Dear design office,

Our regional health service runs its own prosthetic workshops and is preparing a tender for an above-knee prosthetic leg with a microprocessor knee, complete from the socket's adapter to the floor. We expect to fit 400 a year. Many of our wearers are heavy, walk outdoors and live far from a workshop.

The leg must carry a 125 kg wearer, with up to 250 N sideways in a turn, and be fit for ISO 10328 testing. On a loaded heel the knee must resist bending with up to 100 N m and give way slowly, so that the wearer can go down stairs. It must free itself late in the step, and the swing must follow the walking pace unaided. A flat battery must never take the support away. At 3,000 steps a day the battery should last a year. The knee must bend at least 125 degrees.

Our sockets have receivers with four M8 set screws for a male pyramid, 16 mm across its top, with flanks at 8 degrees. The pyramid's top may stand no more than 55 mm above the knee axis, which lies 500 mm above the floor before the fitter shortens the leg. This leg gets a 30 mm shank tube, but the knee must also take the 34 mm tube in our stores.

To fit under trousers the knee may be 75 mm wide at most. The leg may weigh 2.7 kg without the socket. The foot is worn without a separate shoe and may be 240 mm long.

It will be used in rain, from -10 to 50 °C. Fitters in any of our workshops must be able to set length, toe-out and knee resistance with hand tools, and change the battery without opening the knee.

Kind regards,
Head of prosthetic services

**Design reasoning**

**What a step asks of the leg**

125 kg is 1,230 N. The worst case is all of it on the ball of the foot. Within a 240 mm foot I put the toe break 113 mm ahead of the pylon, so pylon and knee see 1,230 × 0.113 = 139 N m. That moment straightens the knee, so a stop carries it. The brake sees up to 100 N m the other way.

**A brake that needs no battery**

A small motor could open and shut the brake's valve. Moving 0.23 mm at 5 mm/s takes 0.046 s at 0.32 A, twice a step. At 3,000 steps that is 25 mAh a day, and a 650 mAh cell is flat in 26 days. So the wearer's weight works the valve, and electronics only time the swing.

The brake itself could be a linear oil cylinder behind the knee. With its rod eye 31 mm from the axis, its lever is 19.5 mm at 65 degrees of bend, where 100 N m takes 5.1 kN, and nothing at 97 degrees. A rotary vane keeps its lever. In a chamber of 39 mm diameter and 22 mm width round a hub of 18.5 mm it displaces 3.24 cm³ a radian, so 100 N m makes 31 MPa. It also fits between the arms of the knee plate: the knee is 67.2 mm wide over its hub washers.

The damper body and its screwed covers are 7075, the vane shaft case-hardened 16MnCr5 in bronze bushes. The covers' O-rings have back-up rings. A needle with a V notch meters the oil, and two sponges take up its growth with heat.

A one-piece shaft through both arms would stop the plate from passing over a closed damper. Instead two toothed discs enter from outside, each with a square that carries 50 N m. Acetal washers under them take the side load: 250 N on 271 mm² is 0.9 MPa.

**Sensing where the foot is loaded**

The damper hangs on the shank by a front link and a slide on each side. The link's line and the slides' normals meet 86 mm ahead of the pylon, near the sole. Heel load turns the linkage one way and shuts the valve. Load on the ball, ahead of that point, opens it. Unloaded, a spring holds it open and the knee swings freely.

Plain slides would be simpler, but they lock. Ball load puts 1,230 × 79 / 29 = 3.35 kN on the two slides together, and their friction acts 463 mm from the virtual pivot. With the valve shut that pivot lies 95 mm ahead, so the load has a lever of only 18 mm. Friction would have to stay below 1,230 × 18 / (3,350 × 463) = 0.014, which no dry pad offers. So each slide is a hardened roller on a needle bearing in a race of 450 HB steel, closed by PTFE shields. The race is curved to 35 mm, like the swing of a rear link as long as the front one, which keeps the virtual pivot near the sole.

**A swing that follows the pace**

Oil could time the swing too, but this oil goes from 120 cSt at -10 °C to 17 at 50 °C, and the leg would swing differently in winter. Air hardly changes. A cylinder of 28 mm bore gives 0.8 MPa × 616 mm² = 490 N, or about 10 N m at 65 degrees. Two nested springs under the piston straighten the knee, and a hand-set needle cushions the end.

A linear stepper sets the air needle in 46 steps of 0.025 mm. The needle's seal drags about 3 N, and 8 bar over its whole 4 mm stem adds 10 N. The motor is rated at 10 N and peaks at 15, so against full pressure it works above its rating, with 2 N in hand. That can't stay: either the controller moves the needle only while the knee is straight and the air slack, which is still to be programmed, or the motor must be stronger.

**Stopping straight**

A 95 Shore A polyurethane pad of 13 by 28 by 4 mm on the damper's nose meets the knee plate. 139 N m at 20.5 mm is 6.8 kN, about 19 MPa. It stands 1 mm proud, so metal meets only at 2 degrees.

**Shank, pylon and pyramid**

The frame needs accurate seats for four screws, two pivots and the tube. A carbon laminate would be lighter, but needs a mould and metal inserts at those seats. I estimate 120 MPa at the corners of its rear window, more than a moulded, glass-filled nylon endures. Milled 7075 takes both: anodised, it endures 170 MPa.

The clamp takes 34 mm tube directly. A bonded sleeve adapts the 30 mm pylon, whose 2 mm wall works at 139,000 × 15 / 17,300 = 120 MPa. The pyramid is tempered 420 stainless, since its neck is only 14 mm across.

**An ankle inside the shoe**

A rigid ankle keeps the load on the heel's edge, 55 mm behind the pylon: up to 68 N m that bends the knee until the sole is flat. So the foot turns 7 degrees each way on a pin. A strut 29 mm behind the pin ties it to two bumpers, soft for the heel and hard for the toe. Ball load puts 1,230 × 111 / 29 = 4.7 kN in the strut and 5.9 kN on the pin, or 40 MPa in the PTFE-lined bushes. The foot fitting is hardened 42CrMo4, because its eye must fit a narrow fork and take all the sideways moment. Keel and ankle adapter are 7075, shell and sole moulded rubber.

**Processes for 400 a year**

Metal pieces, but for the coiled springs, are milled and turned from stock. That suits pieces reachable from a few sides, with bores that belong together cut in one chucking. Front cover and board housing are injection moulded in ASA and so have draft. Shell, sole and battery cap are pressed rubber. The damper's PTFE seal caps, the race shields and the acetal washers are routed from sheet. Needle bearings, O-rings, shaft seals, clips, stepper, Hall switch and battery are bought.

**Leads**

Board, battery, stepper and sensor all ride on the air cylinder. Three short leads join them, and none crosses the knee.

**Building and servicing it**

1. Close the damper with vane and valves inside, and lower the knee plate over it.
2. Push in thrust washers, shims and toothed discs from the sides. The shims set 0.02 mm of float a side.
3. Add rollers, link and bracket, then pin the air cylinder to the plate.
4. Slide the frame up from below and screw it on; fit battery and cover.
5. Build the foot on its pylon and clamp it in the knee at the chosen toe-out.

The battery comes out through the frame's rear window. A screwdriver reaches the throttle, and a key one link-spring screw, through slots in the cover; the other spring screw needs the cover off.

**Check against the brief**

The thicker eye and the relief valve called for below aren't in the model that follows yet. Each guards against a fall, so both hold up its release. So does the fatigue test of the extension springs.

- 125 kg, 250 N sideways, ISO 10328: not met yet, and to be tested once the foot fitting's eye is thicker. That eye is the weak spot. I estimate up to 630 MPa under the standard's 46 N m, against 670 that it endures. A break there means a fall, so the eye must be thicker, by an amount still to be worked out; that adds weight and may take a wider fork.
- 100 N m braking: not met yet. The brake is sized for it at 31 MPa, still to be tested, but there is no relief valve, so an overload raises the pressure further. The damper body must get one, set above 31 MPa but below both the pressure that its covers are proved to hold and the 40 MPa that its shaft seals are rated for. Room for it must still be found, since three valves and two sponges already crowd the body.
- Slow yielding: to be tested. I expect 60 degrees a second under 50 N m at -10 °C and 120 at 50 °C. The chamber keeps its section to the end, so the brake lasts to full bend. A groove past the vane from 100 degrees on would ease kneeling, but leave the last 40 degrees of sitting down unbraked. Without it kneeling is slower, and has to be tried.
- Release late in the step: to be tested. Friction blurs the switching point by about 9 mm each way, half of the 18 mm lever.
- Swing follows the pace: to be tested once the stepper works within its rating. Unpeened, the extension springs have an estimated fatigue factor of only 1.1. If they break, the knee may still be bent at the next step, so they are shot-peened, and must be fatigue-tested before release.
- Support with a flat battery: met; the brake uses no current.
- Battery for a year: to be tested. Rest takes 20 µA × 8,760 h = 175 mAh. The other 475 mAh at 0.32 A allow about 60 full needle strokes a day.
- Bend of 125 degrees: met, 140.
- Socket pyramid: met. It is 16 mm across with flanks at 8 degrees, and its top is 48.5 mm above the axis, where 55 is allowed.
- Knee axis at 500 mm: met.
- 30 and 34 mm tube: met. The clamp's seat is 34 mm, and the sleeve fills it round the 30 mm pylon.
- Width 75 mm: met, 67.2.
- Foot 240 mm, no separate shoe: met, 213.
- 2.7 kg: about 2.4 kg by estimate, to be weighed. I aimed at 2.1; the aluminium frame and keel and the steel in the ankle cost the rest.
- Rain, -10 to 50 °C: not met yet, and to be tested once motor and board are protected. Damper, link bearings and roller races are closed, but the plain bushes at the ankle and the air cylinder's pivots are open to water. So are the stepper and the lower end of the board's housing, so a sealed motor and a coated board must be specified. Ankle adapter and sole plug have drains.
- Hand-tool setting: met. Toe-out takes a key and resistance a screwdriver. Length takes a saw, and adhesive for the sleeve, so it is set once.
- Battery change with the knee closed: met. The cell is 25 mm long, the window 30 mm wide.
- 400 a year: the processes suit it.

The brief sets no ankle range. Seven degrees of toe-down is short for a single-axis foot, and long slopes will show it. The health service has still to be asked whether it is enough; more would take a wider gap under the tie sleeve's head and a thicker heel bumper.

design.py (build123d, millimetres) builds the pieces and their assembly, and ends with product, the parts list, where each made piece names the folder of its shop programs. Its other words: bodies: what moves as one, the first standing still; joins: how the copies of a body hold; joints: a tree, each at 0 in the pose drawn; after: joints that move first; holds_by: the pair that keeps a setting, or hand, or load; lifted: off the floor for this move; flexible: thin and springy; stops: copies that meet at the end of a range; loops: pins that close a linkage; followers: pushed along until they touch; springs: their two ends; cables: drawn only; order: each copy with the way it comes from, and how far; show: about six seconds of the product at work; stands: false if it is held, hung or bolted down; mounted: what a wall, door or bench holds; along: threaded on before the wire is fixed; bends: pressed aside as the other moves; part_of: the larger machine; carries: the load of its use; yearly: how many are made in a year; spec: the ratings, loads, sizes and flows of such a product; drives: what moves each axis; tools: tool points with their payload; tolerances: datums, sizes and fits that matter, by piece. Part 1 of 4:

FILE: design.py
"""Above-knee prosthetic leg: rotary oil brake for stance, stepper-set air cylinder for swing, pylon, single-axis foot."""
import functools
import math
from bisect import bisect
from collections import namedtuple
from itertools import accumulate

from build123d import *


# A hole: mouth, direction, diameter, full-diameter depth (to the far side if it is through), how it is cut, and its thread.
Drilling = namedtuple("Drilling", "at along d depth how thread pitch through", defaults=("drill", 0, 0, False))
COARSE = {2: 0.4, 2.5: 0.45, 3: 0.5, 4: 0.7, 5: 0.8, 6: 1, 8: 1.25, 10: 1.5}
SIDES = (-1, 1)
X, Y, Z = Vector(1, 0, 0), Vector(0, 1, 0), Vector(0, 0, 1)
EDGE = 0.4  # lead-in chamfer of seats and shaft ends
RUN, PRESS = 0.04, 0.02  # running clearance and interference, on the diameter

# Skeleton. Places in the knee are (ahead, above) from the knee axis.
KNEE_Z, PIVOT_DROP, FLEXION = 500, 163, 140
EYE = (-30.5, 4)
PIN_A, PIN_B, SLIDE_PIN = (34, 0), (37.7, -35), (10, -33.5)
LINK_SWING, SLIDE_TRAVEL, TRACK_R = 1.2, 0.75, 35
# The rollers' track is curved like the swing of a rear link as long as the front one, so the virtual pivot stays in the sole all through the stroke:
# 86 ahead of the pylon with the switch valve open, 95 with it shut, 18 short of the toe break. Friction blurs that point by 9 each way.
# Unloaded, as drawn, the valve is open and the knee swings freely; 40 N on the heel shuts it, and load ahead of the pivot opens it again.
TOE_BREAK_X, VIRTUAL_Z = 113, -490
VIRTUAL_X = PIN_A[0] + (PIN_B[0] - PIN_A[0]) * (VIRTUAL_Z - PIN_A[1]) / (PIN_B[1] - PIN_A[1])
SLIDE_TILT = math.degrees(math.atan2(VIRTUAL_X - SLIDE_PIN[0], SLIDE_PIN[1] - VIRTUAL_Z) + SLIDE_TRAVEL / 2 / TRACK_R)  # at mid-stroke
CYLINDER_TILT = math.degrees(math.atan2(-EYE[0], PIVOT_DROP + EYE[1]))
EYE_S = math.hypot(EYE[0], PIVOT_DROP + EYE[1])
ANKLE, ANKLE_SWING, TOE_OUT = (2, 80), 7, 60

# Knee plate and pyramid (male pyramid of modular prostheses, 16 across, for four M8 set screws)
PYRAMID_X, PYRAMID_TOP, PYRAMID_W, PYRAMID_SLOPE, PYRAMID_ROOT_R = 7.5, 48.5, 16, 8, 2.5
PYRAMID_D, FLANGE_W, FLANGE_T, FLANGE_R = 19, 21, 3, 4.9
DOME_R, DOME_Z, DOME_FLAT, DOME_SLOPE = 33, 7, 38.5, 35
ARM_R, ARM_IN, ARM_OUT, ARM_EDGE, SHAFT_END = 20.5, 23.7, 30, 1, 23.5
ARM_ROOT_R, DAMPER_EDGE = 4, 2  # the fillet inside each arm, and the chamfer on the damper's rim that clears it
ARM = [(0, 0, ARM_R), (32.5, 42, 0), (-6.5, 42, 0)]
CEILING, CHEEK_X, CHEEK_Z, CHEEK_R, BRIDGE_X, CORNER_R = 24.6, 18.5, 19, 5, -7.5, 3.3
LUG_Y, EYE_BOSS_Y, EYE_BOSS_R, FORK_W, FORK_END = 7, 8, 5.5, 7.2, -25
BRIDGE = [(*EYE, EYE_BOSS_R), (0, -0.7, -25.3), (CHEEK_X, CEILING, 0), (CHEEK_X, CHEEK_Z, 0), (26.3, CHEEK_Z, 0), (32.5, 42, 0), (1, 42, 0),
          (9, -16, 49.5)]
TEETH, TOOTH_R, TIP_CIRCLE, ROOT_CIRCLE = 24, 1.3, 13.1, 15
SQUARE, SQUARE_R, SQUARE_DEPTH, SQUARE_ROOT_R, SQUARE_MOUTH = 11.5, 2, 10.5, 0.8, 0.5
CAP_R, CAP_T, CAP_CORNER, CAP_CORNER_R, CAP_ANGLE, CAP_BORE = 17, 1.5, 20.5, 3.8, 49, 14
CAP_SCREW = (CAP_CORNER * math.cos(math.radians(CAP_ANGLE)), CAP_CORNER * math.sin(math.radians(CAP_ANGLE)))
HUB_WASHER_D, HUB_WASHER_T = 18, 3.6

# Rotary damper: 3.3 cm3 a radian, 31 MPa at 100 N m
# Its oil is ISO VG 22 with a viscosity index of 300: 120 cSt at -10 C, 17 at 50 C.
DAMPER_R, DAMPER_Y, CHAMBER_R, CHAMBER_Y, HUB_R = 24, 23, 19.5, 11, 9.25
CHAMBER_FROM, CHAMBER_TO, CHAMBER_CORNER = 80, 285, 5
VANE_AT, VANE_T, JOURNAL = 112.5, 7, 18  # the vane stands half a tooth off, so that one toothed disc suits both sides
SEAL_T, SEAL_DEPTH, SEAL_ROOT, VANE_GAP, END_FLOAT = 2.1, 2.5, HUB_R - 0.1, 0.04, 0.02
# A shim pack under each toothed disc sets that side's end float to half the vane's gap, so that the vane never touches a cover.
THRUST_D, THRUST_T, KNEE_SHIM_BORE, KNEE_SHIM_D, KNEE_SHIM_T = 26, 0.76, 6, 11, 0.5
COVER_SEAT, COVER_THREAD, COVER_PITCH, COVER_T, COVER_PINS, COVER_PIN_COUNT = 40.5, 42, 0.75, DAMPER_Y - CHAMBER_Y, 16.3, 8
GALLERY_R, GALLERY_W, GALLERY_DEPTH, GALLERY_END = 16, 3.3, 2.5, 43
NOSE_Y, NOSE_TOP, NOSE_BOTTOM, VALVE_FACE, THROTTLE_FACE, BOSS_R = 11, CEILING - 1, -15.5, 31, 29, 7
GAP_Y, GAP_R, SLIDE_LUG_Y, SPRING_FACE = 11.5, 4, 20.5, 24
ROLLER_D, ROLLER_PLAY, ROLLER_END_PLAY, RACE_H, RACE_W, RACE_R, RACE_SHIELD_T = 16, 0.1, 0.03, 20, 8.2, 6, 0.5
SLIDE_Y = (GAP_Y + SLIDE_LUG_Y) / 2
VALVE_Z, VALVE_SEAT_X, VALVE_SEAT_D, VALVE_LAND_D, GLAND_L, GLAND_THREAD, STEM_D, PLUNGER_TIP = 13, 10, 4.5, 5.2, 12, 11, 4, 29.6
VALVE_OVERTRAVEL = 0.04
VALVE_LIFT = VALVE_Z * math.sin(math.radians(LINK_SWING)) - VALVE_OVERTRAVEL
THROTTLE_Z, THROTTLE_SEAT_X, THROTTLE_SEAT_D, THROTTLE_BORE, THROTTLE_BORE_L, KEEPER = -11, 9, 2, 5, 8.7, (4.7, -12)
CHECK_SEAT_Y, CHECK_BALL = 3, 3
SPONGE_X, SPONGE_Z, SPONGE_W, SPONGE_T, SPONGE_L = 14.5, 5.4, 8, 5, 15.5
BUMPER_X, BUMPER_L, BUMPER_W, BUMPER_T, BUMPER_BULGE, ANVIL_Y, ANVIL_Z = 20.5, 13, 28, 4, 0.5, 16, 12

# Sensing linkage, under the cover
# Pivots and rollers run on drawn-cup needle bearings HN0808, 8 x 12 x 8, static rating 6.7 kN; each bears 2.6 kN at most.
# Side load passes through the link's washers, 6 from their pins; they have 0.08 of float in all, and the slides 0.2, so the slides never rub.
PIN_D, NEEDLE_CUP_D, NEEDLE_CUP_L, NEEDLE_BOSS_R, PIVOT_RING_ROOM, SLIDE_FLOAT = 8, 12, 8, 8.5, 0.8, 0.2
LINK_IN = NOSE_Y + PIVOT_RING_ROOM
LINK_OUT = LINK_IN + NEEDLE_CUP_L + PIVOT_RING_ROOM
LINK_WASHER_BORE, LINK_WASHER_D, LINK_WASHER_T, SHIM_D, SHIM_T = 10.4, 14, 0.76, 14, 0.5
CUP_SEAT = NEEDLE_CUP_D - 0.03  # R6, as for drawn cups in light metal
HORN_REAR, HORN_FRONT, HORN_TOP = 35, PIN_A[0] + NEEDLE_BOSS_R, 19
LINK_WINDOW, LINK_SILL, LINK_FORK_Z, LINK_SHOULDER_R, LINK_CORNER = (-17, 10), 8.7, -24.5, 13, 2.5
SPRING_Z, SPRING_Y, SPRING_FLOOR, SPRING_END, SPRING_SLOT_Z = -17, SLIDE_Y, 19.5, 36, -15
BRACKET_Z, BRACKET_TILT, BRACKET_Y, DECK_T, SPIGOT_DEPTH = -47, 9, 26.4, 4, 22
BRACKET_REAR, DECK_FRONT, DECK_OPENING, HEAD_ROOM, HEAD_ROOM_X, HEAD_ROOM_Z, BRACKET_EAR_R = -9, 39, 27, 18, 16.8, -5.5, 7.5
BRACKET_IN, FORK_HALF, FORK_FLOOR, FORK_FRONT, FORK_ROOT_R = EYE_BOSS_Y + 0.4, RACE_W / 2 + RACE_SHIELD_T + SLIDE_FLOAT, -1, 25, 0.8
SLIDE_HEAD, SLIDE_HEAD_T, SLIDE_KEEPER_SINK, SLIDE_KEEPER_R, SLIDE_KEEPER_ANGLE = 11, 0.8, 1.5, 7.2, -50
CHEEK_SCREW, CHEEK_BOSS_Y, CHEEK_HOLE = (8.7, -42), 26.8, (25, -10)

# Frame: rows of height, rear centre, front centre and radius
FRAME = [(-200.5, -0.5, 0.5, 20.5), (-186.5, -0.5, 0.5, 24), (-146.5, -0.5, 0.5, 24), (-40, -27, 13.6, 28.6)]
FRAME_ROOM = [(-148.5, -0.05, 0.05, 20.9), (-40, -27, 13.6, 25.6)]
FRAME_BORE, FRAME_CONE, FRAME_CONE_SLOPE, THROAT_D, TUBE_STOP = 42, (-198.5, -185.5), 14, 30, -203
FRAME_EDGE = [(-17.6, -118, 14), (-16.6, BRACKET_Z + 16.6 * math.tan(math.radians(BRACKET_TILT)), 8)]
FRAME_NOTCH = (-40, -153)
KNEE_BOTTOM, FRAME_BOTTOM, FRAME_SPIGOT, TUBE_SEAT, SLIT, SLIT_TOP = -244, -236, 40, 34, 1.6, -193  # the seat takes a 34 mm prosthetic tube
WINDOW_Z, WINDOW_W, WINDOW_R = (-177, -145.5), 30, 4
FRAME_SCREW, FRAME_SCREW_D, FRAME_SCREW_Y = (-1.5, -62), 20, 27.2
FRONT_SCREW_Z, FRONT_SCREW_ANGLE = -59.5, 42
PIVOT_SEAT_Y, PIVOT_FLANGE, PIVOT_HOLE, PIVOT_PIN = 23.1, 12.5, 9, 5
CLAMP_D, CLAMP_Z, CLAMP_LUG_Y, CLAMP_SCREW_X, CLAMP_SCREWS = 45, (-241.5, -200.5), 7, -25.2, (-213, -229)
CLAMP_LUG_D = 59
CLAMP_LUG = [(55.5, -234.5), (CLAMP_LUG_D, -231.5), (CLAMP_LUG_D, -210.5), (55.5, -207.3)]

# Front cover: rows of height, front, start of the rounding, half width and fullness
COVER = [(-92, 36.1, 7.5, 28.9, 2), (-80, 38.4, 9, 29.4, 2.05), (-68, 41.6, 11, 29.9, 2.2), (-56, 45.4, 13, 30.2, 2.45), (-49, 48, 15.5, 30, 2.8),
         (-41, 50.5, 18, 28.7, 3.3), (-32, 52.4, 20, 28.6, 3.7),
         (-20, 52.9, 22, 28.6, 3.8), (-8, 52.2, 23, 28.6, 3.8), (3, 50.2, 23, 28.5, 3.9), (11, 48, 23, 27.9, 3.9), (17, 46, 23, 25.8, 3.6),
         (21.5, 43.5, 23, 22, 3.2),
         (24.5, 39.8, 23, 15.5, 2.6), (26, 35.5, 23, 8, 2.2)]
COVER_WALL, COVER_REAR, COVER_DRAFT = 2, -12, 1
COVER_RIM = [(32, 40), (31.5, 25), (27.3, 14, 20), (19.5, -17, 16), (-3, -27, 3), (-3, -38, 9), (9, -46.5, 10), (19, -57, 20), (29.5, -64, 16),
             (34.5, -87, 2), (60, -100)]
COVER_TIP = [(9.3, -87.4, 5), (24.5, -68, 20), (33, -60), (33, 30)]  # blunts the rim where it runs out on the frame
COVER_LOBE = [(-10, -46), (11, -46.5, 14), (26, -36, 14), (27.5, -14, 10), (20, 0), (-10, 0)]
SHIELD = [(-16, 16, 9), (-20, -22, 30), (-10, -44, 10), (10, -44, 10), (20, -22, 30), (16, 16, 9)]
RELIEF = 0.6
RIB_Y, RIB_T, RIB_GAP, RIB = (4.5, 12.6), 1.5, 0.6, [(41, 13.4), (56, 14), (56, -47), (40, -46)]

# Swing cylinder, along its axis from the pivot
JACKET_D, JACKET_BORE, JACKET_S, JACKET_THREAD, JACKET_MOUTH, JACKET_GAP = 36, 32.2, (17, 91), 33, 33.5, 0.3
JACKET_FOOT_D, JACKET_FOOT_L = 35.2, 9  # clears the top edge of the frame's window while the knee yields
BORE, LINER_D, LINER_S, NECK_D, PILOT = 28, 30.5, (25.7, 82.3), 30, 2.8
PISTON_S, PISTON_T, ROD_D, ROD_THREAD, EYE_THREAD, EYE_SHANK, EYE_R, EYE_W, EYE_PIN = 67.3, 11, 7, 5, 4, 13, 4.7, 7, 4
HEAD_D, HEAD_TOP, GUIDE_D, GUIDE_TOP, ROD_BUSH_D, ROD_BUSH_L, CUSHION_X = 34, 107.5, 14, 118, 10, 10, -12.3
POCKET_D, POCKET_L, CROWN_D, CROWN_L, SPRING_SEAT_S = 17.5, 28.5, 19.5, 31, 27.5  # the extension springs' room, in piston and base
BASE_BOTTOM, BASE_FLANGE, BASE_Y, BOARD_FACE, BOARD_X = -6, 16, 17, -3, -5
NEEDLE_X, NEEDLE_SEAT, NEEDLE_SEAT_D, NEEDLE_TRAVEL = 6, 25.5, 1, 46 * 0.025
UMBRELLA_BORE, UMBRELLA_WALL, UMBRELLA_FEED, BULB_ROOM_D, BULB_ROOM_L = 2.2, 1.5, 2.8, 3, 1.5  # the check valve's seat
STEPPER_D, STEPPER_L, STEPPER_SCREWS = 20, 17, 12.8
BOARD_W, BOARD_S, BOARD_T, BOARD_CORNER, BOARD_SCREWS = 22, (-33, -1), 1.2, 2, 3.6
CELL_D, CELL_L, CELL_S, CRADLE_BORE, CRADLE_WALL, CRADLE_FLOOR, CRADLE_W, CRADLE_MOUTH = 14.5, 25, 5, 14.3, 1.4, 1.7, 13, 12.8
# Poles, across, along, and whether the plug enters from the side, along the board
SOCKETS = {"Battery": (2, -6.5, -6.5, False), "Programmer": (4, 4.5, -6.5, False), "Motor": (4, -4, -29.4, True), "Sensor": (3, 4.2, -29.4, True)}
# The housing's heights are from the board's back.
HOUSING_WALL, HOUSING_DRAFT, HOOD_H, HOOD_R, HOOD_END, BAY_W, BAY_S, BAY_H, BAY_R = 1.1, 0.6, 5.3, 3.5, -33.5, 27.1, (-10.5, 14.6), 7.3, 1.2
HOOD_LEAN = 0.5  # the open end leans 4 degrees, where the mould's halves shut on each other
CAP_SKIRT_H, CAP_WALL, CAP_GRIP, CAP_DOME = 4.6, 1, 0.1, [(BAY_S[1], 16.2, 7.8), (0, 16.2, 8), (BAY_S[0], 12, 3)]
SENSOR_S, MAGNET_D, MAGNET_BORE, MAGNET_T = 58, 26, 20, 3

# Pylon (30 mm prosthetic tube) and ankle, in the foot's own frame: x to the toe, z from the floor
PYLON_D, PYLON_WALL, SLEEVE_Z, SLEEVE_LIP, SKIRT_D, SKIRT_L = 30, 2, (244.5, KNEE_Z + TUBE_STOP), 2, 32.2, 12
ADAPTER_D, ADAPTER_FLAT, ADAPTER_Z, STUB_R, PAD_X, PAD_Y, PAD_TOP, PORT_Z = 37, 17, (89, 111), 1.5, 20.5, 9, 109, 99.5
SPIGOT_L, SPIGOT_BORE, SPIGOT_FLOOR, SCARF_D, SCARF_L, GLUE_LINE, DRAIN_X = 55, 19, 94, 29, 12, 0.12, -7
EAR_R, EAR_IN, EAR_OUT, ANKLE_WASHER_D, ANKLE_WASHER_T = 10, 8, 13.5, 12, 1
# Both pivots are 10 across, in bushes lined with PTFE fabric, which bear 100 MPa rocking; 125 kg on the ball of the foot gives 40
ANKLE_PIN_D, ANKLE_BUSH_D, ANKLE_BUSH_L = 10, 12, 15
STRUT_X, STRUT_EYE_R, STRUT_LUG_Y, STRUT_LUG_EDGE, STRUT_LUG_HEEL, STRUT_W, STRUT_SLOT_X, STRUT_SLOT_R = -27, 8.5, 12.5, 3, -26, 12, -16.8, 1.6
STRUT_PIN, STRUT_Z, STRUT_FOOT, STRUT_NECK, STRUT_NECK_Z = (STRUT_X, PAD_TOP - STRUT_EYE_R), 75, 16, 12.5, 87
TIE_AF, TIE_HEAD_T = 21, 5
TIE_D, TIE_STOP_D, TIE_STOP_GAP, TIE_FLANGE_T, TIE_THREAD = 12, 16, 4, 5, 8
BUMPER_D, ANKLE_BUMPER_T, BUMPER_SQUEEZE, HEEL_BUMPER_D, HEEL_SQUEEZE, HEEL_SEAT = 32, 15, 0.2, 26, 1, 20
FITTING_Z, PLATFORM_Z, FITTING_X, FITTING_TOP, FITTING_TOE_Y = 36, (55.3, 65.7), (-7, 33), 68, 10
FITTING_EYE_R, FITTING_EYE_W, COLLAR_D = 8, 11, 14.5
PLATFORM_ROOT_X, PLATFORM_ROOT_R = -2, 8
FITTING_FLANGE, FITTING_BOSS_X, FITTING_BOSS_Y, FITTING_BOSS_R = 3.5, 7, 8.5, 6.5  # the fitting's sides are cut away, inside the shoe
KEEL_HEEL, KEEL_UNDER, KEEL_TOE, KEEL_W, KEEL_BALL_W = -44.5, 15, 134, 30, 46
KEEL = [(KEEL_HEEL, KEEL_UNDER), (30, KEEL_UNDER, 60), (60, 13, 60), (92, 6, 20), (TOE_BREAK_X, 6, 20), (KEEL_TOE, 12), (KEEL_TOE, 15),
        (112, 11.3, 40), (90, 13.5, 60), (60, 23, 80), (FITTING_X[1] + 2, FITTING_Z, 6), (FITTING_X[0], FITTING_Z), (FITTING_X[0], HEEL_SEAT + 1, 5),
        (KEEL_HEEL, HEEL_SEAT + 1)]
KEEL_SEAT, BOLT_X, BOLT_WELL, WELL_END, DOWEL_X, CUSHION, PLUG_T = 27, 6.5, 21, 28, 24, (KEEL_HEEL, -9, 4), 8
# Shoe: rows of height, heel, toe, half width at the heel, half width at the ball
SHOE = [(2, -51, 153, 25, 35), (11, -51, 154, 25, 35.5), (17.5, -51.5, 153, 25, 34.5), (22, -53, 148, 25.8, 32), (24.3, -53.5, 131, 26.2, 29.5),
        (26.2, -54, 113, 26.5, 28), (28.3, -54.5, 97, 26.7, 27), (30.6, -55, 84, 26.9, 26), (33.5, -55, 72, 27, 25), (39, -54.5, 57, 26.6, 23),
        (46, -53, 45, 25.6, 21.5), (53, -52.5, 36.5, 25.2, 20.5), (60, -53, 30, 25.4, 20), (72, -53, 23, 25.4, 19.5)]
SHOE_FULL, SHOE_WALL, COLLAR_TOP, COLLAR_HEEL, COUNTER = 2.5, 3, 68.5, -47.5, (48, 62)
TOPLINE = [(-70, 66), (-45, 65, 30), (-6, 57, 60), (18, 51, 60), (58, 39), (170, 39)]
TONGUE = [(8, 30), (17, 52), (24, 61, 4), (70, 63), (70, 30)]
STRAP = [(24, 50, 1.5), (25, 56, 1.5), (70, 56), (70, 49)]
MUDGUARD = [(-70, 19), (-10, 17.5, 80), (60, 15, 80), (120, 15, 80), (170, 21)]
TOE_SEAM, TOE_SEAM_W = (62, 170), 1.6
HEEL_TAB = [(-70, 50), (-36, 47, 5), (-30, 75), (-70, 75)]
SOLE_TOP = [(-70, 11), (30, 11, 120), (85, 6, 80), (120, 6, 60), (170, 19)]
SOLE_BOTTOM = [(-70, 0), (12, 0, 30), (40, 2, 80), (72, 0, 40), (122, 0, 60), (170, 14)]
WELT, HEEL_FLARE, LAST_DRAFT = 2, 3.5, 0.15  # the draft is taken off each section of the shoe's room


def polar(r, angle):
    return (r * math.cos(math.radians(angle)), r * math.sin(math.radians(angle)))


def side_point(place, y=0):
    return Vector(place[0], y, place[1])


def aim(at, axis, x_way=None):
    """The place of a piece whose own z lies along axis."""
    return Location(Plane(Vector(at), x_dir=x_way or (X if abs(Vector(axis).X) < 0.01 else Z.cross(Vector(axis))), z_dir=Vector(axis)))


def belt(circles):
    """The face inside a belt laid anticlockwise round circles (x, y, r); r < 0 is a hollow corner, 0 a sharp one."""
    spans, circles = [], [a for a, b in zip(circles, circles[1:] + circles[:1]) if math.dist(a, b) > 1e-6]
    for (ax, ay, ar), (bx, by, br) in zip(circles, circles[1:] + circles[:1]):
        turn = math.atan2(by - ay, bx - ax) - math.acos(max(-1, min(1, (ar - br) / math.hypot(bx - ax, by - ay))))
        out = Vector(math.cos(turn), math.sin(turn))
        spans.append((Vector(ax, ay) + out * ar, Vector(bx, by) + out * br, Vector(-out.Y, out.X)))
    edges = []
    for (start, end, way), (following, _, _) in zip(spans, spans[1:] + spans[:1]):
        if (end - start).length > 1e-5:
            edges.append(Edge.make_line(start, end))
        if (following - end).length > 1e-5:
            edges.append(Edge.make_tangent_arc(end, way, following))
    return Face(Wire(edges))


def outline(corners):
    """The face inside corners (x, y) or (x, y, radius)."""
    if sum(a[0] * b[1] - b[0] * a[1] for a, b in zip(corners, corners[1:] + corners[:1])) < 0:
        corners = corners[::-1]
    circles = []
    for before, here, after in zip(corners[-1:] + corners[:-1], corners, corners[1:] + corners[:1]):
        corner, r = Vector(*here[:2]), here[2] if len(here) > 2 else 0
        a, b = (Vector(*before[:2]) - corner).normalized(), (Vector(*after[:2]) - corner).normalized()
        centre = corner + (a + b) * (r / abs(a.cross(b).Z)) if r else corner
        circles.append((centre.X, centre.Y, math.copysign(r, b.cross(a).Z)))
    return belt(circles)


def below(line, floor=-10):
    return outline([*line, (line[-1][0], floor), (line[0][0], floor)])


def arc_slot(r, width, start, end):
    a, b, middle = polar(r, start), polar(r, end), (start + end) / 2
    outer, inner = ([Vector(*polar(r + side * width / 2, t)) for t in (start, middle, end)] for side in (1, -1))
    caps = [Vector(*p) + Vector(*polar(width / 2, t)) for p, t in ((a, start - 90), (b, end + 90))]
    return Face(Wire([Edge.make_three_point_arc(*points)
                      for points in (outer, (outer[2], caps[1], inner[2]), inner[::-1], (inner[0], caps[0], outer[0]))]))


def corners_near(sketch, *places):
    return [sketch.vertices().sort_by_distance(Vector(*place))[0] for place in places]


def across(face, y0, y1, mode=Mode.ADD):
    """Extrudes a side outline from y0 to y1."""
    extrude(Plane.XZ.offset(-y0) * face, y1 - y0, dir=Y, mode=mode)


def upright(face, z0, z1, mode=Mode.ADD):
    """Extrudes a plan outline from z0 to z1."""
    extrude(Plane.XY.offset(z0) * face, z1 - z0, dir=Z, mode=mode)


def lengthwise(face, x0, x1, mode=Mode.ADD):
    """Extrudes a front outline (y, z) from x0 to x1."""
    extrude(Plane.YZ.offset(x0) * face, x1 - x0, dir=X, mode=mode)


def turned(profile, mode=Mode.ADD, at=Location()):
    """Revolves a half section of (diameter, z) corners about z."""
    revolve(at * Plane.XZ.location * outline([(d / 2, *rest) for d, *rest in profile]), Axis.Z.located(at), mode=mode)


def disc(d, x=0, y=0):
    return Face(Wire.make_circle(d / 2, Plane((x, y, 0))))


def box(x0, x1, y0, y1, r=0):
    return outline([(x0, y0, r), (x1, y0, r), (x1, y1, r), (x0, y1, r)])


def hexagon(across_flats, r=0):
    return outline([(*polar(across_flats / math.sqrt(3), 60 * k), r) for k in range(6)])


def groove(d, root, start, width):
    return [(d, start), (root, start), (root, start + width), (d, start + width)]


def tapped(at, along, d, thread, depth=None, pitch=None):
    """A thread; without a depth it is drilled and tapped through."""
    return Drilling(at, along, d, depth or thread, "tap", thread, pitch or COARSE[d], depth is None)


def plain(at, along, d, depth, how="drill"):
    """A through hole."""
    return Drilling(at, along, d, depth, how, through=True)


def lead_in(at, along, d):
    """A 60 degree cone, d across at its mouth, that eases an O-ring into its bore."""
    return Drilling(at, along, d, 1, "lead")


def drill(*holes):
    """Cuts holes, each from 1 mm above its mouth; blind ones end in the drill's point, or flat."""
    for h in holes:
        core = round(h.d - h.pitch, 2)
        if h.how == "sink":
            wall = [(h.d + 2, -1), (0.1, h.d / 2), (0, h.d / 2)]
        elif h.how == "lead":
            wall = [(h.d, -1), (h.d, 0), (h.d - 2 * h.depth * math.tan(math.radians(30)), h.depth), (0, h.depth)]
        elif h.through or h.how in ("flat", "seal"):
            wall = [(h.d, -1), (h.d, h.depth), (0, h.depth)]
        else:
            wall = [(h.d, -1), *([(h.d, h.thread), (core, h.thread)] if h.thread else []), (core, h.depth),
                    (0, h.depth + core / 2 / math.tan(math.radians(70)))]
        turned([(0, -1), *wall], Mode.SUBTRACT, aim(h.at, h.along))


def even(rows, count):
    """Rows at even steps, on curves that pass through the given ones and never overshoot them."""
    steps = [math.dist(a[:4], b[:4]) ** 0.8 for a, b in zip(rows, rows[1:])]
    rates = [[(v - u) / h for u, v in zip(a, b)] for a, b, h in zip(rows, rows[1:], steps)]
    slopes = [rates[0], *([2 * p * q / (p + q) if p * q > 0 else 0 for p, q in zip(a, b)] for a, b in zip(rates, rates[1:])), rates[-1]]
    run, out = [0, *accumulate(steps)], []
    for i in range(count):
        s = run[-1] * i / (count - 1)
        k = min(bisect(run, s), len(steps)) - 1
        t, h = (s - run[k]) / steps[k], steps[k]
        out.append([(1 + 2 * t) * (1 - t) ** 2 * a + t * (1 - t) ** 2 * h * p + t * t * (3 - 2 * t) * b + t * t * (t - 1) * h * q
                    for a, b, p, q in zip(rows[k], rows[k + 1], slopes[k], slopes[k + 1])])
    return out


def spaced(points, count):
    """count + 1 points at even distances along a fine polyline."""
    run = [0, *accumulate(math.dist(a, b) for a, b in zip(points, points[1:]))]
    spots = [(min(bisect(run, s), len(run) - 1) - 1, s) for s in (run[-1] * k / count for k in range(count + 1))]
    return [Vector(*points[i]) + (Vector(*points[i + 1]) - Vector(*points[i])) * ((s - run[i]) / (run[i + 1] - run[i])) for i, s in spots]


def full(t, n):
    """A point of the unit superellipse."""
    return (math.copysign(abs(math.cos(t)) ** (2 / n), math.cos(t)), math.copysign(abs(math.sin(t)) ** (2 / n), math.sin(t)))


@functools.cache
def cover_body(grow=0.0):
    """The front cover's outer body, or one that lies grow outside it."""
    rows, wires = even(COVER, 22), []
    for k, (z, front, start, half, n) in enumerate(rows):
        a, b = rows[max(k - 1, 0)], rows[min(k + 1, len(rows) - 1)]
        lean = math.atan2(a[1] - b[1], b[0] - a[0])
        z, front, half = z + grow * math.sin(lean), front + grow * math.cos(lean), half + grow * math.cos(lean)
        draft = math.tan(math.radians(COVER_DRAFT))
        nose = [(start + (front - start) * u, half * v) for u, v in (full(math.pi * (i / 400 - 0.5), n) for i in range(401))]
        fine = [(x, y * (1 + draft * (start - x) / half), z) for x, y in [(COVER_REAR - grow, -half), *nose, (COVER_REAR - grow, half)]]
        points = spaced(fine, 32)
        wires.append(Wire([Edge.make_spline(points, parameters=list(range(33))), Edge.make_line(points[-1], points[0])]))
    return Solid.make_loft(wires)


def shoe_half(heel, toe, heel_half, ball_half):
    """Half a level section of the shoe, from heel to toe."""
    half = []
    for u, v in (full(math.pi * (1 - i / 300), SHOE_FULL) for i in range(301)):
        share = min((u + 1) / 2 / 0.72, 1)
        stretch = 1 + 0.34 * (toe - heel - 75) / 130 * (1 - share) ** 2  # keeps the heel round however long the section is
        half.append(((toe + heel) / 2 + (toe - heel) / 2 * u,
                     v * (heel_half * stretch + (ball_half - heel_half * stretch) * share * share * (3 - 2 * share))))
    return half


def shoe_section(z, half):
    fine = [*((x, -y, z) for x, y in half), *((x, y, z) for x, y in half[-2::-1])]
    return Wire([Edge.make_spline(spaced(fine, 32)[:-1], periodic=True, parameters=list(range(33)))])


def width_at(half, x):
    k = min(max(bisect(half, (x, 0)), 1), len(half) - 1)
    (x0, y0), (x1, y1) = half[k - 1:k + 1]
    return y0 + (y1 - y0) * (x - x0) / (x1 - x0)


@functools.cache
def shoe_body(grow=0.0, heel_limit=-99, draws=False):
    """The shoe's last, or a body that lies grow outside it; above the counter its heel may be drawn in to heel_limit.

    One that draws has no section wider than the one below.
    """
    wires, lower = [], None
    for z, heel, toe, heel_half, ball_half in even(SHOE, 24):
        share = min(max((z - COUNTER[0]) / (COUNTER[1] - COUNTER[0]), 0), 1)
        pull = max(heel_limit - heel + grow, 0) * share * share * (3 - 2 * share)
        heel, toe = heel - grow + pull, toe + grow
        if lower:
            heel, toe = max(heel, lower[0][0] + LAST_DRAFT), min(toe, lower[-1][0] - LAST_DRAFT)
        half = shoe_half(heel, toe, heel_half + grow - 0.3 * pull, ball_half + grow)
        if draws:
            half = lower = [(x, min(y, width_at(lower, x) - LAST_DRAFT)) for x, y in half] if lower else half
        wires.append(shoe_section(z + 0.8 * grow, half))
    return Solid.make_loft(wires)


def racetrack(z, rear, front, r):
    return Plane.XY.offset(z) * belt([(rear, 0, r), (front, 0, r)])


@functools.cache
def frame_body(room=False, less=0.0):
    return Solid.make_loft([racetrack(z, rear, front, r - less).outer_wire() for z, rear, front, r in (FRAME_ROOM if room else FRAME)], ruled=True)


def frame_row(z):
    """Front centre and radius of the frame's flared part at a height."""
    low, high = FRAME[-2:]
    share = (z - low[0]) / (high[0] - low[0])
    return [a + (b - a) * share for a, b in zip(low[2:], high[2:])]


def serration(play=0.0):
    return belt([c for k in range(TEETH)
                 for c in ((*polar(TIP_CIRCLE, 360 / TEETH * k), TOOTH_R - play), (*polar(ROOT_CIRCLE, 360 / TEETH * (k + 0.5)), -TOOTH_R - play))])


KNEE = Location((0, 0, KNEE_Z))
BRACKET = Location((0, 0, BRACKET_Z), (0, BRACKET_TILT, 0))
CYLINDER = Location((0, 0, KNEE_Z - PIVOT_DROP), (0, -CYLINDER_TILT, 0))
FOOT = Location((0, 0, 0), (0, 0, -TOE_OUT))
SLIDE_WAY = side_point(polar(1, SLIDE_TILT))
VANE_WAY = side_point(polar(1, VANE_AT))


def within(frame, point):
    """A point of a frame, seen from outside it."""
    return (frame * Pos(Vector(point))).position


def way(frame, direction):
    return within(frame, direction) - frame.position


def on_bracket(place):
    point = within(BRACKET.inverse(), side_point(place))
    return (point.X, point.Z)


# ---------------------------------------------------------------- thigh side

PYRAMID_HEAD, PYRAMID_SHANK, PYRAMID_FIT, PYRAMID_FOOT = PYRAMID_TOP - DOME_FLAT, DOME_FLAT - CEILING, PYRAMID_D + 2 * PRESS, 0.3
PYRAMID = [(0, -PYRAMID_SHANK), (FLANGE_W + 5, -PYRAMID_SHANK), (FLANGE_W + 5, FLANGE_T - PYRAMID_SHANK), (PYRAMID_FIT, FLANGE_T - PYRAMID_SHANK),
           (PYRAMID_FIT, -0.5), (PYRAMID_D - 0.1, 0), (PYRAMID_D - 0.1, PYRAMID_HEAD - EDGE), (PYRAMID_D - 0.9, PYRAMID_HEAD), (0, PYRAMID_HEAD)]


def flange_outline(play=0.0):
    half = FLANGE_W / 2 + play
    return box(-half, half, -half, half, FLANGE_R)


def make_pyramid():
    """Pressed in from below: its square flange takes the set screws' pull and the twist of the socket. The flanks run out on the dome."""
    with BuildPart() as part:
        turned(PYRAMID)
        upright(disc(2 * FLANGE_W) - flange_outline(), -PYRAMID_SHANK, FLANGE_T - PYRAMID_SHANK, Mode.SUBTRACT)
        neck = PYRAMID_W / 2 - (PYRAMID_HEAD - PYRAMID_FOOT) * math.tan(math.radians(PYRAMID_SLOPE))
        for side in SIDES:
            flank = outline([(side * PYRAMID_W / 2, PYRAMID_HEAD), (side * neck, PYRAMID_FOOT, PYRAMID_ROOT_R),
                             (side * PYRAMID_D, PYRAMID_FOOT), (side * PYRAMID_D, PYRAMID_HEAD)])
            across(flank, -PYRAMID_D, PYRAMID_D, Mode.SUBTRACT)
            lengthwise(flank, -PYRAMID_D, PYRAMID_D, Mode.SUBTRACT)
    return part.part


PLATE_HOLES = [plain((PYRAMID_X, 0, DOME_FLAT), -Z, PYRAMID_D, PYRAMID_SHANK, "ream"),
               plain(side_point(EYE, -EYE_BOSS_Y), Y, EYE_PIN - PRESS, 2 * EYE_BOSS_Y, "ream"),
               *(tapped(side_point(CAP_SCREW, side * ARM_OUT), -Y * side, 2.5, ARM_OUT - ARM_IN) for side in SIDES)]


def make_knee_plate():
    with BuildPart() as room:  # for the damper's drum, between the arms
        upright(box(-DAMPER_R, CHEEK_X, -ARM_IN, ARM_IN, CHEEK_R), 0, CEILING)
        fillet(room.edges().group_by(Axis.Z)[-1], ARM_ROOT_R)
    with BuildPart() as part:
        across(belt(BRIDGE), -ARM_IN, ARM_IN)
        across(box(0, 40, 0, CEILING), -ANVIL_Y - 0.5, ANVIL_Y + 0.5, Mode.SUBTRACT)  # room for the damper's nose
        for side in SIDES:
            across(box(-20, 1, 0, CEILING), side * LUG_Y, side * ARM_IN, Mode.SUBTRACT)
            with BuildPart(mode=Mode.PRIVATE) as root:
                across(box(BRIDGE_X - CORNER_R - 1, CHEEK_X, CHEEK_Z, CEILING), side * (ANVIL_Y + 0.5), side * ARM_IN)
                add(room.part, mode=Mode.SUBTRACT)
            add(root.part)
            upright(box(-50, BRIDGE_X, side * LUG_Y, side * ARM_IN, CORNER_R), -10, 50, Mode.SUBTRACT)  # scallops: the flexion stops
            with BuildPart(mode=Mode.PRIVATE) as arm:
                across(belt(ARM), side * ARM_IN, side * ARM_OUT)
                chamfer(arm.faces().sort_by(Axis.Y)[::side][-1].edges(), ARM_EDGE)
            add(arm.part)
            across(serration(), side * ARM_IN, side * ARM_OUT, Mode.SUBTRACT)
        across(disc(2 * EYE_BOSS_R, *EYE), -EYE_BOSS_Y, EYE_BOSS_Y)
        upright(belt([(-50, 0, FORK_W / 2), (FORK_END, 0, FORK_W / 2)]), -10, 50, Mode.SUBTRACT)
        # The dome on which the socket's adapter seats runs out into the shoulders.
        flat, (shoulder, rise) = math.sqrt(DOME_R**2 - (DOME_FLAT - DOME_Z) ** 2), polar(DOME_R, 90 - DOME_SLOPE)
        with BuildSketch(Plane.XZ.shift_origin((PYRAMID_X, 0, 0))):
            with BuildLine():
                RadiusArc((flat, DOME_FLAT), (shoulder, DOME_Z + rise), DOME_R)
                Polyline((shoulder, DOME_Z + rise), (60, DOME_Z + rise - (60 - shoulder) * math.tan(math.radians(DOME_SLOPE))), (60, -30), (0, -30),
                         (0, DOME_FLAT), (flat, DOME_FLAT))
            make_face()
        revolve(axis=Axis((PYRAMID_X, 0, 0), Z), mode=Mode.INTERSECT)
        upright(Pos(PYRAMID_X, 0) * flange_outline(RUN), CEILING - 1, CEILING + FLANGE_T, Mode.SUBTRACT)
        drill(*PLATE_HOLES)
    return part.part


DISC_Y, SOCKET_FLOOR = DAMPER_Y + THRUST_T + END_FLOAT, SHAFT_END - SQUARE_DEPTH
DISC_T, SQUARE_L = ARM_OUT - DISC_Y, DISC_Y - SOCKET_FLOOR - KNEE_SHIM_T
DISC_HOLE = plain((0, 0, DISC_T), -Z, 5.3, DISC_T + SQUARE_L)


def square(play=0.0):
    half = SQUARE / 2 - play
    return box(-half, half, -half, half, SQUARE_R)


def make_toothed_disc():
    """Locks an arm of the knee plate to the vane shaft; its square carries 50 N m at 175 MPa of shear.

    The hub screw clamps the square's end on the shim pack in the shaft's socket; the inner face clears the shaft, and runs on the thrust washer.
    """
    with BuildPart() as part:
        upright(serration(0.025), 0, DISC_T)
        upright(Rot(Z=VANE_AT % 90) * square(RUN), -SQUARE_L, 0)
        fillet(part.faces().filter_by(Plane.XY).sort_by(Axis.Z)[1].inner_wires()[0].edges(), SQUARE_ROOT_R)
        chamfer(part.faces().sort_by(Axis.Z)[0].edges(), 0.3)
        drill(DISC_HOLE)
    return part.part


CAP_HOLES = [plain((0, 0, CAP_T), -Z, CAP_BORE, CAP_T), plain((CAP_CORNER, 0, CAP_T), -Z, 2.7, CAP_T)]
CAP_EDGE = 0.7


def make_side_cap():
    with BuildPart() as part:
        upright(belt([(0, 0, CAP_R), (CAP_CORNER, 0, CAP_CORNER_R)]), 0, CAP_T)
        chamfer(part.faces().sort_by(Axis.Z)[-1].edges(), CAP_EDGE)
        drill(*CAP_HOLES)
    return part.part


HUB_WASHER = [(5.3, 0), (CAP_BORE - 0.8, 0), (CAP_BORE - 0.2, 0.3), (CAP_BORE - 0.2, CAP_T), (HUB_WASHER_D, CAP_T), (HUB_WASHER_D, CAP_T + 0.9),
              (HUB_WASHER_D - 4.4, HUB_WASHER_T),
              (11.2, HUB_WASHER_T), (5.3, HUB_WASHER_T - 2.95)]


def make_hub_washer():
    with BuildPart() as part:
        turned(HUB_WASHER)
    return part.part


VANE_R, VANE_Y, SHAFT_HUB_D, SHAFT_D = CHAMBER_R - 0.1, CHAMBER_Y - VANE_GAP, 2 * SEAL_ROOT, JOURNAL - 0.02
SHAFT_HOLES = [tapped((0, 0, side * SOCKET_FLOOR), -Z * side, 5, 10.8, SOCKET_FLOOR) for side in SIDES]


def shaft_profile(stock=0.0):
    half = [(SHAFT_D - 2 * EDGE, SHAFT_END), (SHAFT_D + 2 * stock, SHAFT_END - EDGE - stock), (SHAFT_D + 2 * stock, VANE_Y + stock),
            (2 * VANE_R, VANE_Y + stock)]
    return [(0, -SHAFT_END), *((d, -z) for d, z in half), *half[::-1], (0, SHAFT_END)]


def make_vane_shaft():
    with BuildPart() as part:
        turned(shaft_profile())
        with BuildSketch() as vane:
            Circle(SHAFT_HUB_D / 2)
            Rectangle(CHAMBER_R + 2, VANE_T, align=(Align.MIN, Align.CENTER))
            fillet(corners_near(vane, (HUB_R, VANE_T / 2), (HUB_R, -VANE_T / 2)), CORNER_R)
        extrude(amount=SHAFT_END, both=True, mode=Mode.INTERSECT)
        for side in SIDES:
            upright(square(), side * SHAFT_END, side * SOCKET_FLOOR, Mode.SUBTRACT)
            chamfer(part.faces().sort_by_distance(Z * side * 2 * SHAFT_END).filter_by(Plane.XY)[0].inner_wires()[0].edges(), SQUARE_MOUTH)
            lengthwise(belt([(0, side * z, SEAL_T / 2) for z in (CHAMBER_Y - SEAL_DEPTH + SEAL_T / 2, CHAMBER_Y + 1)]), SEAL_ROOT, CHAMBER_R,
                       Mode.SUBTRACT)
        upright(box(CHAMBER_R - SEAL_DEPTH, CHAMBER_R + 2, -SEAL_T / 2, SEAL_T / 2), -CHAMBER_Y, CHAMBER_Y, Mode.SUBTRACT)
        drill(*SHAFT_HOLES)
    return part.part


# Vane and partition have PTFE caps, each pressed out by a nitrile cord that is squeezed 13%, and by the oil that gets under it.
# The caps are 0.08 longer than the chamber is wide, which is more than they shrink at -10 C.
SEAL_SHEET, SEAL_CAP, SEAL_Y, SEAL_CORD, SEAL_CORD_BEND = 2, 1.2, CHAMBER_Y + 0.04, 1.5, 0.9
SEAL_CORD_IN = (SEAL_DEPTH + SEAL_CAP) / 2  # from the face that is sealed


def make_vane_seal():
    """A U round the vane, whose legs reach down to the hub."""
    with BuildPart() as part:
        upright(box(SEAL_ROOT, CHAMBER_R, -SEAL_Y, SEAL_Y), 0, SEAL_SHEET)
        upright(box(0, CHAMBER_R - SEAL_CAP, SEAL_CAP - CHAMBER_Y, CHAMBER_Y - SEAL_CAP, 1.6), 0, SEAL_SHEET, Mode.SUBTRACT)
    return part.part


def make_partition_seal():
    with BuildPart() as part:
        upright(box(SEAL_ROOT, SEAL_ROOT + SEAL_CAP, -SEAL_Y, SEAL_Y), 0, SEAL_SHEET)
    return part.part


# ---------------------------------------------------------------- damper

GALLERIES = {-1: (CHAMBER_TO - 364, GALLERY_END), 1: (-GALLERY_END, CHAMBER_FROM + 4)}  # high pressure on the -y face, low on the +y face
# The cover's O-ring, 41 across, passes the thread's 41.2 core and enters its seat by a 20 degree cone.
COVER_BORE = [(COVER_SEAT, CHAMBER_Y), (COVER_SEAT, CHAMBER_Y + 4.4), (41.2, CHAMBER_Y + 5.4), (COVER_THREAD + 0.2, CHAMBER_Y + 5.4),
              (COVER_THREAD + 0.2, CHAMBER_Y + 6.9), (COVER_THREAD, CHAMBER_Y + 6.9), (COVER_THREAD, DAMPER_Y)]
VALVE_LAND = Drilling((VALVE_SEAT_X, 0, VALVE_Z), -X, VALVE_LAND_D, 0, "sink")  # bears 280 N at most, the oil's push on the plunger
SPONGE_FLOOR = CHAMBER_Y - GALLERY_DEPTH - SPONGE_L
DAMPER_HOLES = [
    plain(side_point(PIN_A, -NOSE_Y), Y, PIN_D, 2 * NOSE_Y, "ream"),
    # Switch valve: its seat opens into the low-pressure chamber, and the high-pressure gallery feeds its room.
    Drilling((VALVE_FACE, 0, VALVE_Z), -X, 8, VALVE_FACE - VALVE_SEAT_X, "flat"), Drilling((VALVE_FACE, 0, VALVE_Z), -X, 9, GLAND_L, "seal"),
    tapped((VALVE_FACE, 0, VALVE_Z), -X, GLAND_THREAD, 5.4, 7, pitch=1), plain((VALVE_SEAT_X, 0, VALVE_Z), -X, VALVE_SEAT_D, VALVE_SEAT_X + 1),
    lead_in((VALVE_FACE - 7.1, 0, VALVE_Z), -X, 9.5), VALVE_LAND,
    Drilling(side_point(polar(GALLERY_R, GALLERY_END), GALLERY_DEPTH - CHAMBER_Y), Y, 2.5, 7.5),
    # Throttle: its seat opens into the high-pressure chamber, and its room drains to the low-pressure gallery.
    # Its thread lies inside its seal, and a screw's head overlaps the mouth so that it can't be backed out.
    Drilling((THROTTLE_FACE, 0, THROTTLE_Z), -X, THROTTLE_BORE, THROTTLE_BORE_L, "seal"), lead_in((THROTTLE_FACE, 0, THROTTLE_Z), -X, 5.6),
    Drilling((THROTTLE_FACE, 0, THROTTLE_Z), -X, 3.5, THROTTLE_FACE - THROTTLE_SEAT_X, "flat"),
    tapped((THROTTLE_FACE - THROTTLE_BORE_L, 0, THROTTLE_Z), -X, 4, 8.5, 10, pitch=0.5), tapped((THROTTLE_FACE, *KEEPER), -X, 3, 7, 8.5),
    plain((THROTTLE_SEAT_X, 0, THROTTLE_Z), -X, THROTTLE_SEAT_D, THROTTLE_SEAT_X - 1, "ream"),
    Drilling(side_point(polar(GALLERY_R, -GALLERY_END), CHAMBER_Y - GALLERY_DEPTH), -Y, 2.5, 8),
    # Check valve, parallel to the shaft, from one gallery to the other
    Drilling((GALLERY_R, -CHAMBER_Y, 0), Y, 4, CHAMBER_Y + CHECK_SEAT_Y),
    plain((GALLERY_R, CHAMBER_Y - GALLERY_DEPTH, 0), -Y, 2, CHAMBER_Y - GALLERY_DEPTH - CHECK_SEAT_Y),
    tapped((0, 0, DAMPER_R), -Z, 4, 8),  # oil filler
    *(Drilling((SPRING_FACE, side * SPRING_Y, SPRING_Z), -X, 5, SPRING_FACE - SPRING_FLOOR, "flat") for side in SIDES)]


def stop_face(reach):
    """A point of the knee plate's scallop at full flexion."""
    return tuple((Rot(Z=FLEXION) * Pos(BRIDGE_X, reach)).position)[:2]


def race_outline(grow=0.0):
    length, height = RACE_H + SLIDE_TRAVEL + grow, RACE_H + grow
    return box(-length / 2, length / 2, -height / 2, height / 2, RACE_R + grow / 2)


def slide_pocket():
    return Pos(*SLIDE_PIN) * Rot(Z=SLIDE_TILT) * Pos(SLIDE_TRAVEL / 2, 0) * race_outline()


def sponge_outline(play=0.0):
    return belt([(side * (SPONGE_W - SPONGE_T) / 2, 0, SPONGE_T / 2 - play) for side in SIDES])

def make_damper_body():
    with BuildSketch() as nose:
        Circle(DAMPER_R)
        add(outline([(0, NOSE_BOTTOM), (THROTTLE_FACE, NOSE_BOTTOM, 1), (THROTTLE_FACE, 0), (VALVE_FACE, 0), (VALVE_FACE, NOSE_TOP - 3.5, 2),
                     (VALVE_FACE - 2.5, NOSE_TOP, 1), (0, NOSE_TOP)]))
        add(disc(2 * BOSS_R, *PIN_A))
        fillet(corners_near(nose, (18, NOSE_BOTTOM)), 5)
        fillet(corners_near(nose, (VALVE_FACE, 6), (THROTTLE_FACE, -5)), 2.5)
    with BuildSketch() as anvil:  # the top of the nose is widened for the bumper
        add(nose.sketch)
        add(box(0, 50, ANVIL_Z, 50), mode=Mode.INTERSECT)
        Circle(DAMPER_R)
        fillet(corners_near(anvil, (DAMPER_R - 3, ANVIL_Z)), 2.5)
    with BuildSketch() as lugs:
        Circle(DAMPER_R)
        add(outline([(0, 0), stop_face(18), (*stop_face(31), 2), (-7, -37, 6), (0, -47.8, 9), (27.8, -47.8, 9), (SPRING_FACE, -27, 6),
                     (SPRING_FACE, 0)]))
        fillet(corners_near(lugs, stop_face(23)), 2.5)
    with BuildPart() as gap:  # the rod eye sweeps between the slide lugs
        across(box(-40, THROTTLE_FACE - 2, -60, -12) - nose.sketch, -GAP_Y, GAP_Y)
        floor = [e for e in gap.edges() if -25 < e.center().Z < -12.1 and -25 < e.center().X < THROTTLE_FACE - 2.1]
        fillet([e for e in floor if abs(e.center().Y) > GAP_Y - 0.1], GAP_R)
    with BuildSketch() as chamber:
        add(outline([(0, 0), *(polar(40, CHAMBER_FROM + (CHAMBER_TO - CHAMBER_FROM) * k / 4) for k in range(5))]))
        Circle(CHAMBER_R, mode=Mode.INTERSECT)
        fillet(corners_near(chamber, polar(CHAMBER_R, CHAMBER_FROM), polar(CHAMBER_R, CHAMBER_TO)), CHAMBER_CORNER)
        Circle(HUB_R)
        add(box(0, SEAL_ROOT + SEAL_DEPTH, -SEAL_T / 2, SEAL_T / 2))
    with BuildPart() as part:
        across(lugs.sketch, -SLIDE_LUG_Y, SLIDE_LUG_Y)
        add(gap.part, mode=Mode.SUBTRACT)
        across(nose.sketch, -NOSE_Y, NOSE_Y)
        across(anvil.sketch, -ANVIL_Y, ANVIL_Y)
        with BuildPart(mode=Mode.PRIVATE) as drum:
            across(disc(2 * DAMPER_R), -DAMPER_Y, DAMPER_Y)
            chamfer(drum.edges().filter_by(GeomType.CIRCLE), DAMPER_EDGE)
        add(drum.part)
        across(chamber.sketch, -DAMPER_Y, DAMPER_Y, Mode.SUBTRACT)
        for side in SIDES:
            turned([(0, CHAMBER_Y), *COVER_BORE, (0, DAMPER_Y)], Mode.SUBTRACT, aim((0, 0, 0), Y * side))
            across(arc_slot(GALLERY_R, GALLERY_W, *GALLERIES[side]), side * CHAMBER_Y, side * (CHAMBER_Y - GALLERY_DEPTH), Mode.SUBTRACT)
            across(slide_pocket(), side * (GAP_Y - GAP_R), side * SLIDE_LUG_Y, Mode.SUBTRACT)
            # Sponges off the low-pressure gallery take up the 7 mm3 that the oil grows by a degree: 1.2 bar at 80 C, 5 at 120 C.
            across(Pos(SPONGE_X, side * SPONGE_Z) * sponge_outline(), SPONGE_FLOOR, CHAMBER_Y, Mode.SUBTRACT)
        upright(bumper_outline(BUMPER_BULGE), CEILING - BUMPER_T, NOSE_TOP + 1, Mode.SUBTRACT)
        drill(*DAMPER_HOLES)
    return part.part


def bumper_outline(play=0.0):
    return box(BUMPER_X - BUMPER_L / 2 - play, BUMPER_X + BUMPER_L / 2 + play, -BUMPER_W / 2 - play, BUMPER_W / 2 + play, CORNER_R + play)


def make_extension_bumper():
    """95 Shore A. Under 139 N m of toe load it works at 18 MPa and gives 1.6 degrees.

    Only if it were lost would the plate land on the nose, at 2 degrees, and still before the air piston meets its head.
    """
    with BuildPart() as part:
        upright(Pos(-BUMPER_X, 0) * bumper_outline(), 0, BUMPER_T)
    return part.part


# The shaft seal's room is the ISO 7425-2 housing for an 18 mm rod; the bush closes it.
BEARING_D, BEARING_L, SHAFT_SEAL_D, SHAFT_SEAL_W = 24, 8, 22.9, 2.2
# The grooves that hold 31 MPa take an O-ring and, on its dry side, a PTFE back-up ring.
SEAL_GROOVE_Z, SEAL_GROOVE_W, BACK_UP_T, COVER_RING_ROOT, COVER_THREAD_Z = 0.9, 2.8, 0.8, 38, 7
DAMPER_COVER = [(BEARING_D, 0), (COVER_SEAT - 0.35, 0), (COVER_SEAT - 0.05, 0.15),
                *groove(COVER_SEAT - 0.05, COVER_RING_ROOT, SEAL_GROOVE_Z, SEAL_GROOVE_W), (COVER_SEAT - 0.05, COVER_THREAD_Z - 0.7),
                (COVER_THREAD, COVER_THREAD_Z), (COVER_THREAD, COVER_T - 0.6), (COVER_THREAD - 1.2, COVER_T), (JOURNAL + 0.2, COVER_T),
                (JOURNAL + 0.2, BEARING_L + SHAFT_SEAL_W), (SHAFT_SEAL_D, BEARING_L + SHAFT_SEAL_W), (SHAFT_SEAL_D, BEARING_L + 0.2),
                (SHAFT_SEAL_D + 0.3, BEARING_L), (BEARING_D, BEARING_L)]
COVER_HOLES = [Drilling((*polar(COVER_PINS, 360 / COVER_PIN_COUNT * k), COVER_T), -Z, 4, 4) for k in range(COVER_PIN_COUNT)]


def make_damper_cover():
    """Tightened to 160 N m with an eight-pin socket, at 77 MPa on each pin hole. Of those 20 kN, 9 still hold its face shut at 100 N m."""
    with BuildPart() as part:
        turned(DAMPER_COVER)
        drill(*COVER_HOLES)
    return part.part


BUSH_FIT, BUSH_BORE = BEARING_D + 0.05, JOURNAL + PRESS  # pressing it in closes the bore to the journal's nominal size
SHAFT_BUSH = [(BUSH_BORE, 0), (BUSH_FIT, 0), (BUSH_FIT, BEARING_L - 0.6), (BUSH_FIT - 0.4, BEARING_L), (BUSH_BORE, BEARING_L)]


def make_shaft_bush():
    """Runs in the oil at 65 MPa at most. It is ground to length: its face lies within 0.02 of the cover's, so that no oil passes round the hub.

    Its bore is a close fit, since both chambers open on the gap round the journal.
    """
    with BuildPart() as part:
        turned(SHAFT_BUSH)
    return part.part


def make_thrust_washer():
    """Takes the side load from the toothed disc. It goes in through the arm's serration."""
    return ring(JOURNAL + 0.2, THRUST_D, THRUST_T)


def stem_groove(middle, back_up=0.0):
    return groove(STEM_D - RUN, RING_ROOT, middle - RING_W / 2, RING_W + back_up)


# Valve parts, each along its own z from its seat outward. The stems' O-rings are squeezed 12%, so that they drag 3 N.
GLAND_RING_ROOT, GLAND_THREAD_Z, GLAND_SLOT, GLAND_RECESS = 6.5, GLAND_L - 5.3, (1.2, 1.5), (6.6, 1.6)
GLAND = [(STEM_D + 0.6, 0), (8.35, 0), (8.95, 0.3), *groove(8.95, GLAND_RING_ROOT, SEAL_GROOVE_Z, SEAL_GROOVE_W), (8.95, GLAND_THREAD_Z),
         (GLAND_THREAD - 1.2, GLAND_THREAD_Z), (GLAND_THREAD, GLAND_THREAD_Z + 0.6), (GLAND_THREAD, GLAND_L - 0.6), (GLAND_THREAD - 1.2, GLAND_L),
         (GLAND_RECESS[0], GLAND_L), (GLAND_RECESS[0], GLAND_L - GLAND_RECESS[1]), (STEM_D, GLAND_L - GLAND_RECESS[1]), (STEM_D, 0.52)]
POPPET_D, COLLAR_Z, COLLAR_T, PLUNGER_L, PLUNGER_RING_Z = 5.5, 6.5, 1.5, PLUNGER_TIP - VALVE_SEAT_X, 13
RING_ROOT, RING_W, STEM_BACK_UP = 2.25, 1.5, 0.5
PLUNGER = [(0, -0.6), (VALVE_LAND_D - 1.2, -0.6), (POPPET_D, (POPPET_D - VALVE_LAND_D) / 2), (POPPET_D, COLLAR_Z), (7.4, COLLAR_Z),
           (7.4, COLLAR_Z + COLLAR_T), (STEM_D - RUN, COLLAR_Z + COLLAR_T), *stem_groove(PLUNGER_RING_Z, STEM_BACK_UP),
           (STEM_D - RUN, PLUNGER_L - 0.3), (STEM_D - RUN - 0.6, PLUNGER_L), (0, PLUNGER_L)]
THROTTLE_TIP, THROTTLE_THREAD, THROTTLE_RING_Z, THROTTLE_RING_ROOT, THROTTLE_L, NEEDLE_SLOT = -2.6, (5, 11.5), 15, 3.25, 18.8, (1.2, 1.2)
THROTTLE_D, NOTCH_DEPTH, NOTCH_SLOPE = THROTTLE_SEAT_D - 0.03, 0.16, 0.1
THROTTLE = [(0, THROTTLE_TIP), (THROTTLE_D - 0.5, THROTTLE_TIP), (THROTTLE_D, THROTTLE_TIP + 0.3), (THROTTLE_D, THROTTLE_THREAD[0] - 1),
            (4, THROTTLE_THREAD[0]), (4, THROTTLE_THREAD[1]), (3.3, THROTTLE_THREAD[1]), (3.3, 13), (THROTTLE_BORE - 0.5, 13),
            (THROTTLE_BORE - RUN, 13.3), *groove(THROTTLE_BORE - RUN, THROTTLE_RING_ROOT, THROTTLE_RING_Z - RING_W / 2, RING_W),
            (THROTTLE_BORE - RUN, THROTTLE_L), (0, THROTTLE_L)]


def notch_root(z):
    """A point at the root of the throttle's V notch."""
    return Vector(THROTTLE_D / 2 - NOTCH_DEPTH + NOTCH_SLOPE * z, 0, z)


def slotted(profile, slot):
    """A turned piece with a driver's slot across its upper end."""
    top = max(z for _, z in profile)
    with BuildPart() as part:
        turned(profile)
        upright(box(-10, 10, -slot[0] / 2, slot[0] / 2), top - slot[1], top, Mode.SUBTRACT)
    return part.part


def make_valve_gland():
    return slotted(GLAND, GLAND_SLOT)


def make_valve_plunger():
    """Its seat is wider than its stem, so oil holds it shut while the knee brakes with more than 5 N m."""
    with BuildPart() as part:
        turned(PLUNGER)
    return part.part


def make_throttle_needle():
    """Meters through a short V notch, 0.025 mm2 at the seat's edge.

    So set, and with the leak round the journals, the knee yields under 50 N m by 60 degrees a second at -10 C, 80 at 20 C and 120 at 50 C.
    """
    start, end = notch_root(THROTTLE_TIP - 0.5), notch_root(NOTCH_DEPTH / NOTCH_SLOPE + 0.5)
    with BuildPart() as part:
        add(slotted(THROTTLE, NEEDLE_SLOT))
        extrude(Pos(start) * outline([(0, 0), (1, -1), (1, 1)]), (end - start).length, dir=(end - start).normalized(), mode=Mode.SUBTRACT)
    return part.part


Coil = namedtuple("Coil", "outer wire coils free fitted")
